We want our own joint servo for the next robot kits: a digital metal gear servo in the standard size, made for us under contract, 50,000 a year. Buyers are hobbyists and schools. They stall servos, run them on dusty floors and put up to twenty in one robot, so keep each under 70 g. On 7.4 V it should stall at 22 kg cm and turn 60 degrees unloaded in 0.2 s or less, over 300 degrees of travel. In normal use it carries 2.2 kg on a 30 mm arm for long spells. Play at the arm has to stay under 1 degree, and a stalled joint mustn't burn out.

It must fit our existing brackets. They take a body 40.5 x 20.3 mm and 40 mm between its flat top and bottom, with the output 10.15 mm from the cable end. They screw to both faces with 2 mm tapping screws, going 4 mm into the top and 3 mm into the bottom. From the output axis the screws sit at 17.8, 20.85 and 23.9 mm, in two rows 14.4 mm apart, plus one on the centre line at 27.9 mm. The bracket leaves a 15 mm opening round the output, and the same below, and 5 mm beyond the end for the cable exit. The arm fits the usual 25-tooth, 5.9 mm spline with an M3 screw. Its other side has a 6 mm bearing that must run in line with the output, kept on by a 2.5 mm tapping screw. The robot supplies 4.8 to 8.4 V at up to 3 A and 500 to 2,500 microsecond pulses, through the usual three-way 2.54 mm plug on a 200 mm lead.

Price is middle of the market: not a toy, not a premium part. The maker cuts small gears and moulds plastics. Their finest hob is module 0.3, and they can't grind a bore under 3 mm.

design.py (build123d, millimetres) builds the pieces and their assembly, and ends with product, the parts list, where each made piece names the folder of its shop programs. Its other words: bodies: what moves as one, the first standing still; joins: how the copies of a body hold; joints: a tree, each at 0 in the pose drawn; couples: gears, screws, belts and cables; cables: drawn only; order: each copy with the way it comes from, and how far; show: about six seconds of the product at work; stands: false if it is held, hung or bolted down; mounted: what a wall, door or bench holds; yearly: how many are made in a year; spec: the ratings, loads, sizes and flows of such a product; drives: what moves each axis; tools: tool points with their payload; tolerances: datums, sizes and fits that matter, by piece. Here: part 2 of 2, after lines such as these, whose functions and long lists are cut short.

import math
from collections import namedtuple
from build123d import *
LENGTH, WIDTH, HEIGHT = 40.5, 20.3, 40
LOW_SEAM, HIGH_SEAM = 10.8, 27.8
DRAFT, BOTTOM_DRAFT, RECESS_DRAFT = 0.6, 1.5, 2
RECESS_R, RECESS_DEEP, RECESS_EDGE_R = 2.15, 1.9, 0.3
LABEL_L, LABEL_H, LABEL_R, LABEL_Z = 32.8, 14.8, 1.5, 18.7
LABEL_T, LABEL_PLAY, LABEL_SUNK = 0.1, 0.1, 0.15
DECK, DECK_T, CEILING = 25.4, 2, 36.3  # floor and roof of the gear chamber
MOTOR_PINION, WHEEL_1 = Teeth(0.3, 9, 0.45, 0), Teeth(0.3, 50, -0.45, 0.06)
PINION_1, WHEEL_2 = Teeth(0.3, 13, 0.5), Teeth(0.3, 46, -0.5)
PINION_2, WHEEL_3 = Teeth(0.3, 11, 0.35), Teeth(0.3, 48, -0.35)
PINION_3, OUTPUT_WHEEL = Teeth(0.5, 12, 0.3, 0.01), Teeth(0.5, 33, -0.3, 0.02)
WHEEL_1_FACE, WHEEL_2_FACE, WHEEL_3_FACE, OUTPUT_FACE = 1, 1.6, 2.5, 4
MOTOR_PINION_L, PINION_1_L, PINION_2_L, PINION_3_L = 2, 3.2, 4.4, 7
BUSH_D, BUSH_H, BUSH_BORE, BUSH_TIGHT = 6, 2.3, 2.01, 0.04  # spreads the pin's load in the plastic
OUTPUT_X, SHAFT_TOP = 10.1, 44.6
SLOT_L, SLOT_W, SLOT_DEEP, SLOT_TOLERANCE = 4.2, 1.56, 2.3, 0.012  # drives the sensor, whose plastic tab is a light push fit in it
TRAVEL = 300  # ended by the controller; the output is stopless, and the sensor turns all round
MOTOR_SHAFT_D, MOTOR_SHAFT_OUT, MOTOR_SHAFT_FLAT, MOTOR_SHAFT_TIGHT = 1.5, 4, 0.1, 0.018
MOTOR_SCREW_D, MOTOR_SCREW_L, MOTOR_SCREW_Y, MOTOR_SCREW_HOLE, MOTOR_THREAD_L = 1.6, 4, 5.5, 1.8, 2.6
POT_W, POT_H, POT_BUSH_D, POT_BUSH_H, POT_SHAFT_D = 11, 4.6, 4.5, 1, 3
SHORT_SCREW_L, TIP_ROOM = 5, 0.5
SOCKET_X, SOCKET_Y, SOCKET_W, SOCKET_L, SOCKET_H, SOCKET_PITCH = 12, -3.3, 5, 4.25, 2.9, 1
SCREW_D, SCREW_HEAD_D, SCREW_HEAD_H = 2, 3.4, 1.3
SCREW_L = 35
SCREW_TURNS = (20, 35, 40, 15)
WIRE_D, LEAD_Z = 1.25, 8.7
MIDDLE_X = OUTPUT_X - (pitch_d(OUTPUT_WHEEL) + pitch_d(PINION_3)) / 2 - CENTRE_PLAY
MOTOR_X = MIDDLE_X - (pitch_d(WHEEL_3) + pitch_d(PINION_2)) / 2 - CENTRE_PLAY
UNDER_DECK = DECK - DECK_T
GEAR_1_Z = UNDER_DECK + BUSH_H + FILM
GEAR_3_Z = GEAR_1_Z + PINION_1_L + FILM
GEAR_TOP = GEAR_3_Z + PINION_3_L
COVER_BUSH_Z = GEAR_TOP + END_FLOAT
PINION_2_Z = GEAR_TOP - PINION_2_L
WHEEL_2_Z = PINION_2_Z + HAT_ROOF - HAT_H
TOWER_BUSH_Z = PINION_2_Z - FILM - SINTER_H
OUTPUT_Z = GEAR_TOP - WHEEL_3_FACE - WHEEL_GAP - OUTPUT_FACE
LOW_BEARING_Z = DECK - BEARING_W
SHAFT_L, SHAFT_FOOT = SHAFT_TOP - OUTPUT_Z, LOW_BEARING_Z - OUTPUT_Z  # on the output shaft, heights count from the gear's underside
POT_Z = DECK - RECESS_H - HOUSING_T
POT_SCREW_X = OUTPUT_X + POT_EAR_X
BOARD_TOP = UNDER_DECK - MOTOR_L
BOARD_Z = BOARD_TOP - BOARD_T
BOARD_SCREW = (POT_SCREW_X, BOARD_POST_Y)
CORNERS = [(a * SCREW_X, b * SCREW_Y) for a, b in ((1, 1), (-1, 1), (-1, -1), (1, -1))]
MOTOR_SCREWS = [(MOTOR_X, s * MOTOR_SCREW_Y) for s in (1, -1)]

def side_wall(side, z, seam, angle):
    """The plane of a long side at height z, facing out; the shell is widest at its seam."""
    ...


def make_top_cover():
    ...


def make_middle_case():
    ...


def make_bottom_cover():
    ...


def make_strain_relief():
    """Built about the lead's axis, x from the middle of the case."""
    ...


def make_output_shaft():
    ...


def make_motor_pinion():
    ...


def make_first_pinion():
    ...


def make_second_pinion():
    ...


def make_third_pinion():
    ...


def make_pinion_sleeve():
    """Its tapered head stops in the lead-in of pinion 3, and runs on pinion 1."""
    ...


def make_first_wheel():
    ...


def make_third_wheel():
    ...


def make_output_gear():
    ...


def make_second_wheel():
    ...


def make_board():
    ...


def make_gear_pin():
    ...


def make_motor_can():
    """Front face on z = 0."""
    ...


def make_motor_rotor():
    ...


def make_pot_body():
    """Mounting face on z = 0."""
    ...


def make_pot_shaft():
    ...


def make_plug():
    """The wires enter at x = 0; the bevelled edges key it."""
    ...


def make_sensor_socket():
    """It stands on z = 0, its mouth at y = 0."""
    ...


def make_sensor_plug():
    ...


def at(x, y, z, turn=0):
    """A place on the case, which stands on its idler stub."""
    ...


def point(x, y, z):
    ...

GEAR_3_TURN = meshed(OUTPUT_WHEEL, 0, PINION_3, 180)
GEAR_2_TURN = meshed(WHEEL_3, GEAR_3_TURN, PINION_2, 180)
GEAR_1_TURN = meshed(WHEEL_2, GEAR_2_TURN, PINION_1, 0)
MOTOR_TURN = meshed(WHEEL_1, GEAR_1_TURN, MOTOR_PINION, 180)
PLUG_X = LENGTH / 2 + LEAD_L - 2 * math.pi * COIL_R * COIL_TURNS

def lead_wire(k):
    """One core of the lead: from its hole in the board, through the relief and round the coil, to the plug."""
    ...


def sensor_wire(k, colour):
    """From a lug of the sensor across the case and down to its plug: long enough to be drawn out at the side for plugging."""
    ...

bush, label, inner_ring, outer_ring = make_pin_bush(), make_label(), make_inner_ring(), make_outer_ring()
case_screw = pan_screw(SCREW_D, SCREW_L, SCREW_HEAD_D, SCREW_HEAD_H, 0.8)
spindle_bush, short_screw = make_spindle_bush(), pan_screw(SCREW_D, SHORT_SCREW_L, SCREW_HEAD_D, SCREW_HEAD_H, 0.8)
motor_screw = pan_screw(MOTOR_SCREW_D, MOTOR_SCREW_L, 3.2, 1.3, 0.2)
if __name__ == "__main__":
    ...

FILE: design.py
    assembly = Compound(children=[
        at(0, 0, 0) * make_middle_case(),  # Middle case-1
        at(0, 0, 0) * make_top_cover(),  # Top cover-1
        at(0, 0, 0) * make_bottom_cover(),  # Bottom cover-1
        *[at(x, y, HEIGHT - RECESS_DEEP, turn) * case_screw for (x, y), turn in zip(CORNERS, SCREW_TURNS)],  # Case screw
        *[at(0, 0, 0) * side_wall(side, LABEL_Z, HIGH_SEAM, DRAFT).offset(-LABEL_SUNK).location * label for side in (-1, 1)],  # Label
        at(0, 0, LEAD_Z) * make_strain_relief(),  # Strain relief-1
        Pos(PLUG_X, 0, 0) * make_plug(),  # Plug-1
        at(OUTPUT_X, 0, OUTPUT_Z) * make_output_shaft(),  # Output shaft-1
        at(OUTPUT_X, 0, OUTPUT_Z + OUTPUT_FACE) * Rot(180, 0, 0) * make_output_gear(),  # Output gear-1
        *[at(OUTPUT_X, 0, z) * inner_ring for z in (CEILING, LOW_BEARING_Z)],  # Bearing inner ring
        *[at(OUTPUT_X, 0, z) * outer_ring for z in (CEILING, LOW_BEARING_Z)],  # Bearing outer ring
        at(MIDDLE_X, 0, GEAR_TOP, GEAR_3_TURN) * Rot(180, 0, 0) * make_third_pinion(),  # Third pinion-1
        at(MIDDLE_X, 0, GEAR_3_Z) * make_pinion_sleeve(),  # Pinion sleeve-1
        at(MIDDLE_X, 0, GEAR_TOP, GEAR_3_TURN) * Rot(180, 0, 0) * make_third_wheel(),  # Third wheel-1
        at(MOTOR_X, 0, PINION_2_Z, GEAR_2_TURN) * make_second_pinion(),  # Second pinion-1
        at(MOTOR_X, 0, WHEEL_2_Z, GEAR_2_TURN) * make_second_wheel(),  # Second wheel-1
        at(MIDDLE_X, 0, GEAR_1_Z, GEAR_1_TURN) * make_first_pinion(),  # First pinion-1
        at(MIDDLE_X, 0, GEAR_1_Z, GEAR_1_TURN) * make_first_wheel(),  # First wheel-1
        at(MIDDLE_X, 0, UNDER_DECK) * make_gear_pin(),  # Gear pin-1
        at(MIDDLE_X, 0, UNDER_DECK) * bush,  # Pin bush-1
        at(MIDDLE_X, 0, COVER_BUSH_Z + BUSH_H) * Rot(180, 0, 0) * bush,  # Pin bush-2
        *[at(MOTOR_X, 0, z) * spindle_bush for z in (TOWER_BUSH_Z, COVER_BUSH_Z)],  # Spindle bush
        at(MOTOR_X, 0, UNDER_DECK) * make_motor_can(),  # Motor can-1
        at(MOTOR_X, 0, UNDER_DECK, MOTOR_TURN) * make_motor_rotor(),  # Motor rotor-1
        at(MOTOR_X, 0, UNDER_DECK + MOTOR_SHAFT_OUT - MOTOR_PINION_L, MOTOR_TURN) * make_motor_pinion(),  # Motor pinion-1
        *[at(x, y, DECK) * motor_screw for x, y in MOTOR_SCREWS],  # Motor screw
        at(OUTPUT_X, 0, POT_Z) * make_pot_body(),  # Potentiometer body-1
        at(OUTPUT_X, 0, POT_Z) * make_pot_shaft(),  # Potentiometer shaft-1
        at(POT_SCREW_X, 0, POT_Z - POT_H) * Rot(180, 0, 0) * short_screw,  # Sensor screw-1
        at(0, 0, BOARD_Z) * make_board(),  # Control board-1
        at(*BOARD_SCREW, BOARD_Z) * Rot(180, 0, 0) * short_screw,  # Board screw-1
        at(SOCKET_X, SOCKET_Y, BOARD_TOP) * make_sensor_socket(),  # Sensor socket-1
        at(SOCKET_X, SOCKET_Y, BOARD_TOP) * make_sensor_plug(),  # Sensor plug-1
    ])

CASE = {"material": "PA6-GF30", "finish": "#252d34 plastic"}
MOTOR = "brushed DC motor 17 x 19, 7.4 V, 13200 rpm, 2.75 ohm, 13.6 mN m at 2.69 A, class F winding, flatted shaft 1.5"
POT = "servo potentiometer 11 mm, 5k linear, 330 deg track, endless, flatted shaft 3, with 25 mm leads"
BEARING = "ball bearing MR126 6 x 12 x 3, open, C0 295 N"
HARD = "case-hardening steel 16MnCr5"
Z_AXIS, ABOVE, BELOW = [0, 0, 1], [0, 0, 1], [0, 0, -1]


def tapping(length):
    return [{"male": True, "d": SCREW_D, "pitch": -0.6, "from": [0, 0, 0], "to": [0, 0, -length]}]


SHORT_SCREW = {"bought": "thread-forming screw for plastics 2 x 5, pan head, cross recess", "material": "steel", "finish": "zinc steel", "grams": 0.16, "threads": tapping(SHORT_SCREW_L)}


def hinge(name, x, z, **more):
    return {"name": name, "type": "hinge", "on": "case", "moves": name, "at": point(x, 0, z), "axis": Z_AXIS, **more}


product = {
    "name": "Digital metal-gear robot servo, 22 kg cm, 300 degrees",
    "yearly": 50000,
    "pieces": {
        "Top cover": {"folder": "top_cover", **CASE},
        "Middle case": {"folder": "middle_case", **CASE},
        "Bottom cover": {"folder": "bottom_cover", **CASE},
        "Strain relief": {"folder": "strain_relief", "material": "TPE", "finish": "#1d2328 plastic"},
        "Label": {"folder": "label", "material": "PET", "finish": "#34363b plastic"},
        "Output shaft": {"folder": "output_shaft", "material": "sintered steel", "finish": "nickel"},
        "Output gear": {"folder": "output_gear", "material": HARD, "finish": "blackened steel"},
        "Third pinion": {"folder": "third_pinion", "material": HARD, "finish": "blackened steel"},
        "Pinion sleeve": {"folder": "pinion_sleeve", "material": "phosphor bronze", "finish": "bronze"},
        "Third wheel": {"folder": "third_wheel", "material": HARD, "finish": "blackened steel"},
        "Second pinion": {"folder": "second_pinion", "material": HARD, "finish": "blackened steel"},
        "Second wheel": {"folder": "second_wheel", "material": HARD, "finish": "blackened steel"},
        "First pinion": {"folder": "first_pinion", "material": HARD, "finish": "blackened steel"},
        "First wheel": {"folder": "first_wheel", "material": "aluminium 7075-T6", "finish": "aluminium"},
        "Motor pinion": {"folder": "motor_pinion", "material": "brass C360", "finish": "brass"},
        "Pin bush": {"folder": "pin_bush", "material": "brass C360", "finish": "brass"},
        "Control board": {"folder": "control_board", "material": "FR4", "finish": "green plastic"},
        "Case screw": {"bought": "thread-forming screw for plastics 2 x 35, pan head, cross recess", "material": "steel", "finish": "blackened steel", "grams": 0.7, "threads": tapping(SCREW_L)},
        "Sensor screw": SHORT_SCREW,
        "Board screw": SHORT_SCREW,
        "Gear pin": {"bought": "hardened dowel pin 2 m6 x 15, steel", "material": "hardened steel, 60 HRC", "finish": "ground steel", "grams": 0.37},
        "Spindle bush": {"bought": "sintered bronze bush 2 x 4 x 2, oil-filled", "material": "sintered bronze", "finish": "bronze", "grams": 0.13},
        "Motor screw": {"bought": "ISO7045 M1.6x4"},  # with a locking patch on its thread
        "Bearing inner ring": {"bought": BEARING, "material": "bearing steel", "finish": "steel", "grams": 0.35},
        "Bearing outer ring": {"bought": BEARING, "material": "bearing steel", "finish": "steel", "grams": 0.93},
        "Motor can": {"bought": MOTOR, "material": "steel", "finish": "zinc steel", "grams": 14.5,
                      "threads": [{"male": False, "d": MOTOR_SCREW_D, "pitch": 0.35, "from": [0, s * MOTOR_SCREW_Y, 0], "to": [0, s * MOTOR_SCREW_Y, -MOTOR_THREAD_L]} for s in (1, -1)]},
        "Motor rotor": {"bought": MOTOR, "material": "steel", "finish": "steel", "grams": 4.5},
        "Potentiometer body": {"bought": POT, "material": "PBT", "finish": "black plastic", "grams": 0.9},
        "Potentiometer shaft": {"bought": POT, "material": "acetal", "finish": "white plastic", "grams": 0.15},
        "Sensor socket": {"bought": "socket JST SM03B-SRSS-TB, 3 pins at 1, side entry", "material": "PA6", "finish": "white plastic", "grams": 0.06},
        "Sensor plug": {"bought": "plug JST SHR-03V-S-B, 3 contacts at 1, crimped on the sensor's leads", "material": "PBT", "finish": "white plastic", "grams": 0.04},
        "Plug": {"bought": "servo plug JR, 3 sockets at 2.54, 3 A, crimped on a 200 mm lead", "material": "PBT", "finish": "black plastic", "grams": 0.5},
    },
    "bodies": {
        "case": ["Middle case-1"],
        "output": ["Output shaft-1", "Output gear-1", "Bearing inner ring-1", "Bearing inner ring-2", "Potentiometer shaft-1"],
        "gear 3": ["Third pinion-1", "Third wheel-1", "Pinion sleeve-1"],
        "gear 2": ["Second pinion-1", "Second wheel-1"],
        "gear 1": ["First pinion-1", "First wheel-1"],
        "rotor": ["Motor rotor-1", "Motor pinion-1"],
    },
    "joins": [
        ["Output gear-1", "Output shaft-1", "press"],
        ["Third wheel-1", "Third pinion-1", "press"],
        ["Second wheel-1", "Second pinion-1", "press"],
        ["First wheel-1", "First pinion-1", "press"],
        ["Motor pinion-1", "Motor rotor-1", "press"],
        ["Pinion sleeve-1", "Third pinion-1", "press"],  # and reamed through once it is in
        ["Bearing outer ring-1", "Top cover-1", "press"],
        ["Bearing outer ring-2", "Middle case-1", "press"],
        *[[f"{bush}-{n}", shell, "press"] for bush in ("Pin bush", "Spindle bush") for n, shell in ((1, "Middle case-1"), (2, "Top cover-1"))],
        ["Control board-1", "Motor can-1", "solder"],  # on the motor's two tabs, once the board lies on the motor's cap and is screwed to its post
        ["Sensor socket-1", "Control board-1", "solder"],
        ["Sensor plug-1", "Sensor socket-1", "press"],
        ["Label-1", "Middle case-1", "glue"],
        ["Label-2", "Middle case-1", "glue"],
    ],
    "joints": [
        hinge("output", OUTPUT_X, CEILING, range=[-TRAVEL / 2, TRAVEL / 2]),
        hinge("gear 3", MIDDLE_X, GEAR_3_Z + PINION_3_L / 2),
        hinge("gear 2", MOTOR_X, PINION_2_Z + PINION_2_L / 2),
        hinge("gear 1", MIDDLE_X, GEAR_1_Z + PINION_1_L / 2),
        hinge("rotor", MOTOR_X, UNDER_DECK),
    ],
    "couples": [
        {"follows": "gear 3", "drive": "output", "ratio": -OUTPUT_WHEEL.count / PINION_3.count, "between": ["Third pinion-1", "Output gear-1"]},
        {"follows": "gear 2", "drive": "gear 3", "ratio": -WHEEL_3.count / PINION_2.count, "between": ["Second pinion-1", "Third wheel-1"]},
        {"follows": "gear 1", "drive": "gear 2", "ratio": -WHEEL_2.count / PINION_1.count, "between": ["First pinion-1", "Second wheel-1"]},
        {"follows": "rotor", "drive": "gear 1", "ratio": -WHEEL_1.count / MOTOR_PINION.count, "between": ["Motor pinion-1", "First wheel-1"]},
    ],
    # At 7.4 V, behind bridge and fuse: 12.9 mN m x 236 x 0.71 = 2.16 N m at stall (the grease gives about 0.77); 13100 rpm / 236 = 333 degrees a second.
    "drives": [{"joint": "output", "by": ["Motor can-1", "Motor rotor-1"], "rated": 0.7, "peak": 2.16, "speed": 333, "brake": False}],
    # In use the load hangs on an arm: 2.2 kg is carried at 30 mm and stalls the servo at 100 mm
    "tools": [{"on": "Output shaft-1", "at": point(OUTPUT_X, 0, SHAFT_TOP), "payload_kg": 2.2}],
    # Supply rail: 4.8 to 8.4 V from the host, which fuses it, 3 A at most, by the lead's supply and ground cores to J1.
    # Logic rail: 3.3 V, 10 mA, from regulator U2, for controller U1, watchdog U5 and the sensor.
    # Supply reading: R7 and R8, 20k and 10k, give U1 a third of the supply, 2.8 V at 8.4 V.
    # Motor: 2.9 A stalled at 8.4 V, from bridge Q1 to Q4, its two tabs soldered into the board at M1. Gate drivers U3 and U4 interlock each leg.
    # Motor protection: resettable fuse F1, in the motor's lead under its cap, carries the rated 0.9 A and opens within seconds of a stall at 7.4 V, whatever U1 does; at 4.8 V it may take minutes or not open at all.
    # Watchdog: retriggerable timer U5 enables U3 and U4 only while U1's control loop keeps pulsing it; 0.1 s after the last pulse the bridge is off.
    # The position loop and the cut-back when the output doesn't follow are U1's firmware, which isn't written
    # Sensor: three wires and a keyed plug to J2. Between R5 and R6 its track reads 0.13 to 3.17 V; the gap or a broken wire reads 0 or 3.3 V, and U1 then stops the motor.
    # Command: the lead's signal core to J1, pulses of 500 to 2500 microseconds. No brake; the host stops the servo by cutting the supply.
    "cables": [*[lead_wire(k) for k in (-1, 0, 1)], *[sensor_wire(k, colour) for k, colour in ((-1, "black"), (0, "white"), (1, "red"))]],
    # Teeth, bores and pin get a synthetic pressure grease with MoS2 before the top cover goes on; grease and solder aren't drawn
    "order": [
        {"put": ["Middle case-1"]},
        {"put": ["Pin bush-1", "Spindle bush-1"], "from": ABOVE, "travel": 10},
        {"put": ["Bearing outer ring-2", "Bearing inner ring-2"], "from": ABOVE, "travel": 10},
        {"group": "motor", "steps": [{"put": ["Motor can-1", "Motor rotor-1"]}, {"put": ["Motor pinion-1"], "from": ABOVE, "travel": 5}]},
        {"put": ["@motor"], "from": BELOW, "travel": 25},
        {"put": ["Motor screw-1", "Motor screw-2"], "from": ABOVE, "travel": 12},
        # The sensor goes in at mid-travel, with its tab along the case
        {"put": ["Potentiometer body-1", "Potentiometer shaft-1"], "from": BELOW, "travel": 32},
        {"put": ["Sensor screw-1"], "from": BELOW, "travel": 24},
        # Relief and plug are on the lead, and the lead is soldered to the board on the bench, before the board goes in
        {"group": "board", "steps": [{"put": ["Control board-1"]}, {"put": ["Sensor socket-1"], "from": ABOVE, "travel": 8}]},
        {"put": ["@board"], "from": BELOW, "travel": 10},
        {"put": ["Board screw-1"], "from": BELOW, "travel": 8},
        {"put": ["Sensor plug-1"], "from": [0, -1, 0], "travel": 12},
        {"put": ["Strain relief-1"], "from": BELOW, "travel": 14},
        {"put": ["Plug-1"], "from": ABOVE, "travel": 10},
        {"put": ["Bottom cover-1"], "from": BELOW, "travel": 14},
        # Gear 1 is set down on its bush beside the tower and pushed along the well into mesh; the pin's lead-in then centres it
        {"group": "gear 1", "steps": [{"put": ["First wheel-1"]}, {"put": ["First pinion-1"], "from": ABOVE, "travel": 4}]},
        {"put": ["@gear 1"], "path": [[2.3, 0, 0], [0, 0, 12]]},
        {"put": ["Gear pin-1"], "from": ABOVE, "travel": 14},
        {"group": "gear 2", "steps": [{"put": ["Second wheel-1"]}, {"put": ["Second pinion-1"], "from": ABOVE, "travel": 5}]},
        {"put": ["@gear 2"], "from": ABOVE, "travel": 12},
        {"group": "output", "steps": [{"put": ["Output shaft-1"]}, {"put": ["Output gear-1"], "from": ABOVE, "travel": 17}]},
        {"put": ["@output"], "from": ABOVE, "travel": 18},
        {"group": "gear 3", "steps": [
            {"put": ["Third wheel-1"]},
            {"put": ["Third pinion-1"], "from": BELOW, "travel": 5},
            {"put": ["Pinion sleeve-1"], "from": BELOW, "travel": 8}]},
        {"put": ["@gear 3"], "from": ABOVE, "travel": 16},
        {"group": "top", "steps": [
            {"put": ["Top cover-1"]},
            {"put": ["Pin bush-2", "Spindle bush-2"], "from": BELOW, "travel": 13},
            {"put": ["Bearing outer ring-1", "Bearing inner ring-1"], "from": BELOW, "travel": 14}]},
        {"put": ["@top"], "from": ABOVE, "travel": 20},
        {"put": [f"Case screw-{n}" for n in (1, 2, 3, 4)], "from": ABOVE, "travel": 44},
        {"put": ["Label-1"], "from": [0, -1, 0], "travel": 5},
        {"put": ["Label-2"], "from": [0, 1, 0], "travel": 5},
    ],
    "show": [
        {"move": {"output": TRAVEL / 2}, "seconds": 1.2},
        {"move": {"output": -TRAVEL / 2}, "seconds": 2.2},
        {"move": {"output": 60}, "seconds": 1.6},
        {"move": {"output": 0}, "seconds": 1},
    ],
    "tolerances": {
        "Output shaft": {"features": [{"at": [0, s * SLOT_W / 2, SHAFT_FOOT + SLOT_DEEP / 2], "place": SLOT_TOLERANCE} for s in (1, -1)]},
        "Motor pinion": {"features": [{"at": [0, 0, MOTOR_PINION_L / 2], "size": "H7"}]},
    },
    "stands": False,
    "mounted": ["Top cover-1", "Bottom cover-1"],  # the robot's bracket is screwed to both
    "spec": {"grams": 65, "volts": 8.4, "watts": 25, "mates": [["Output shaft-1", "M3"]], "loads": [{"joint": "output", "newton_metres": 2.16}]},
}
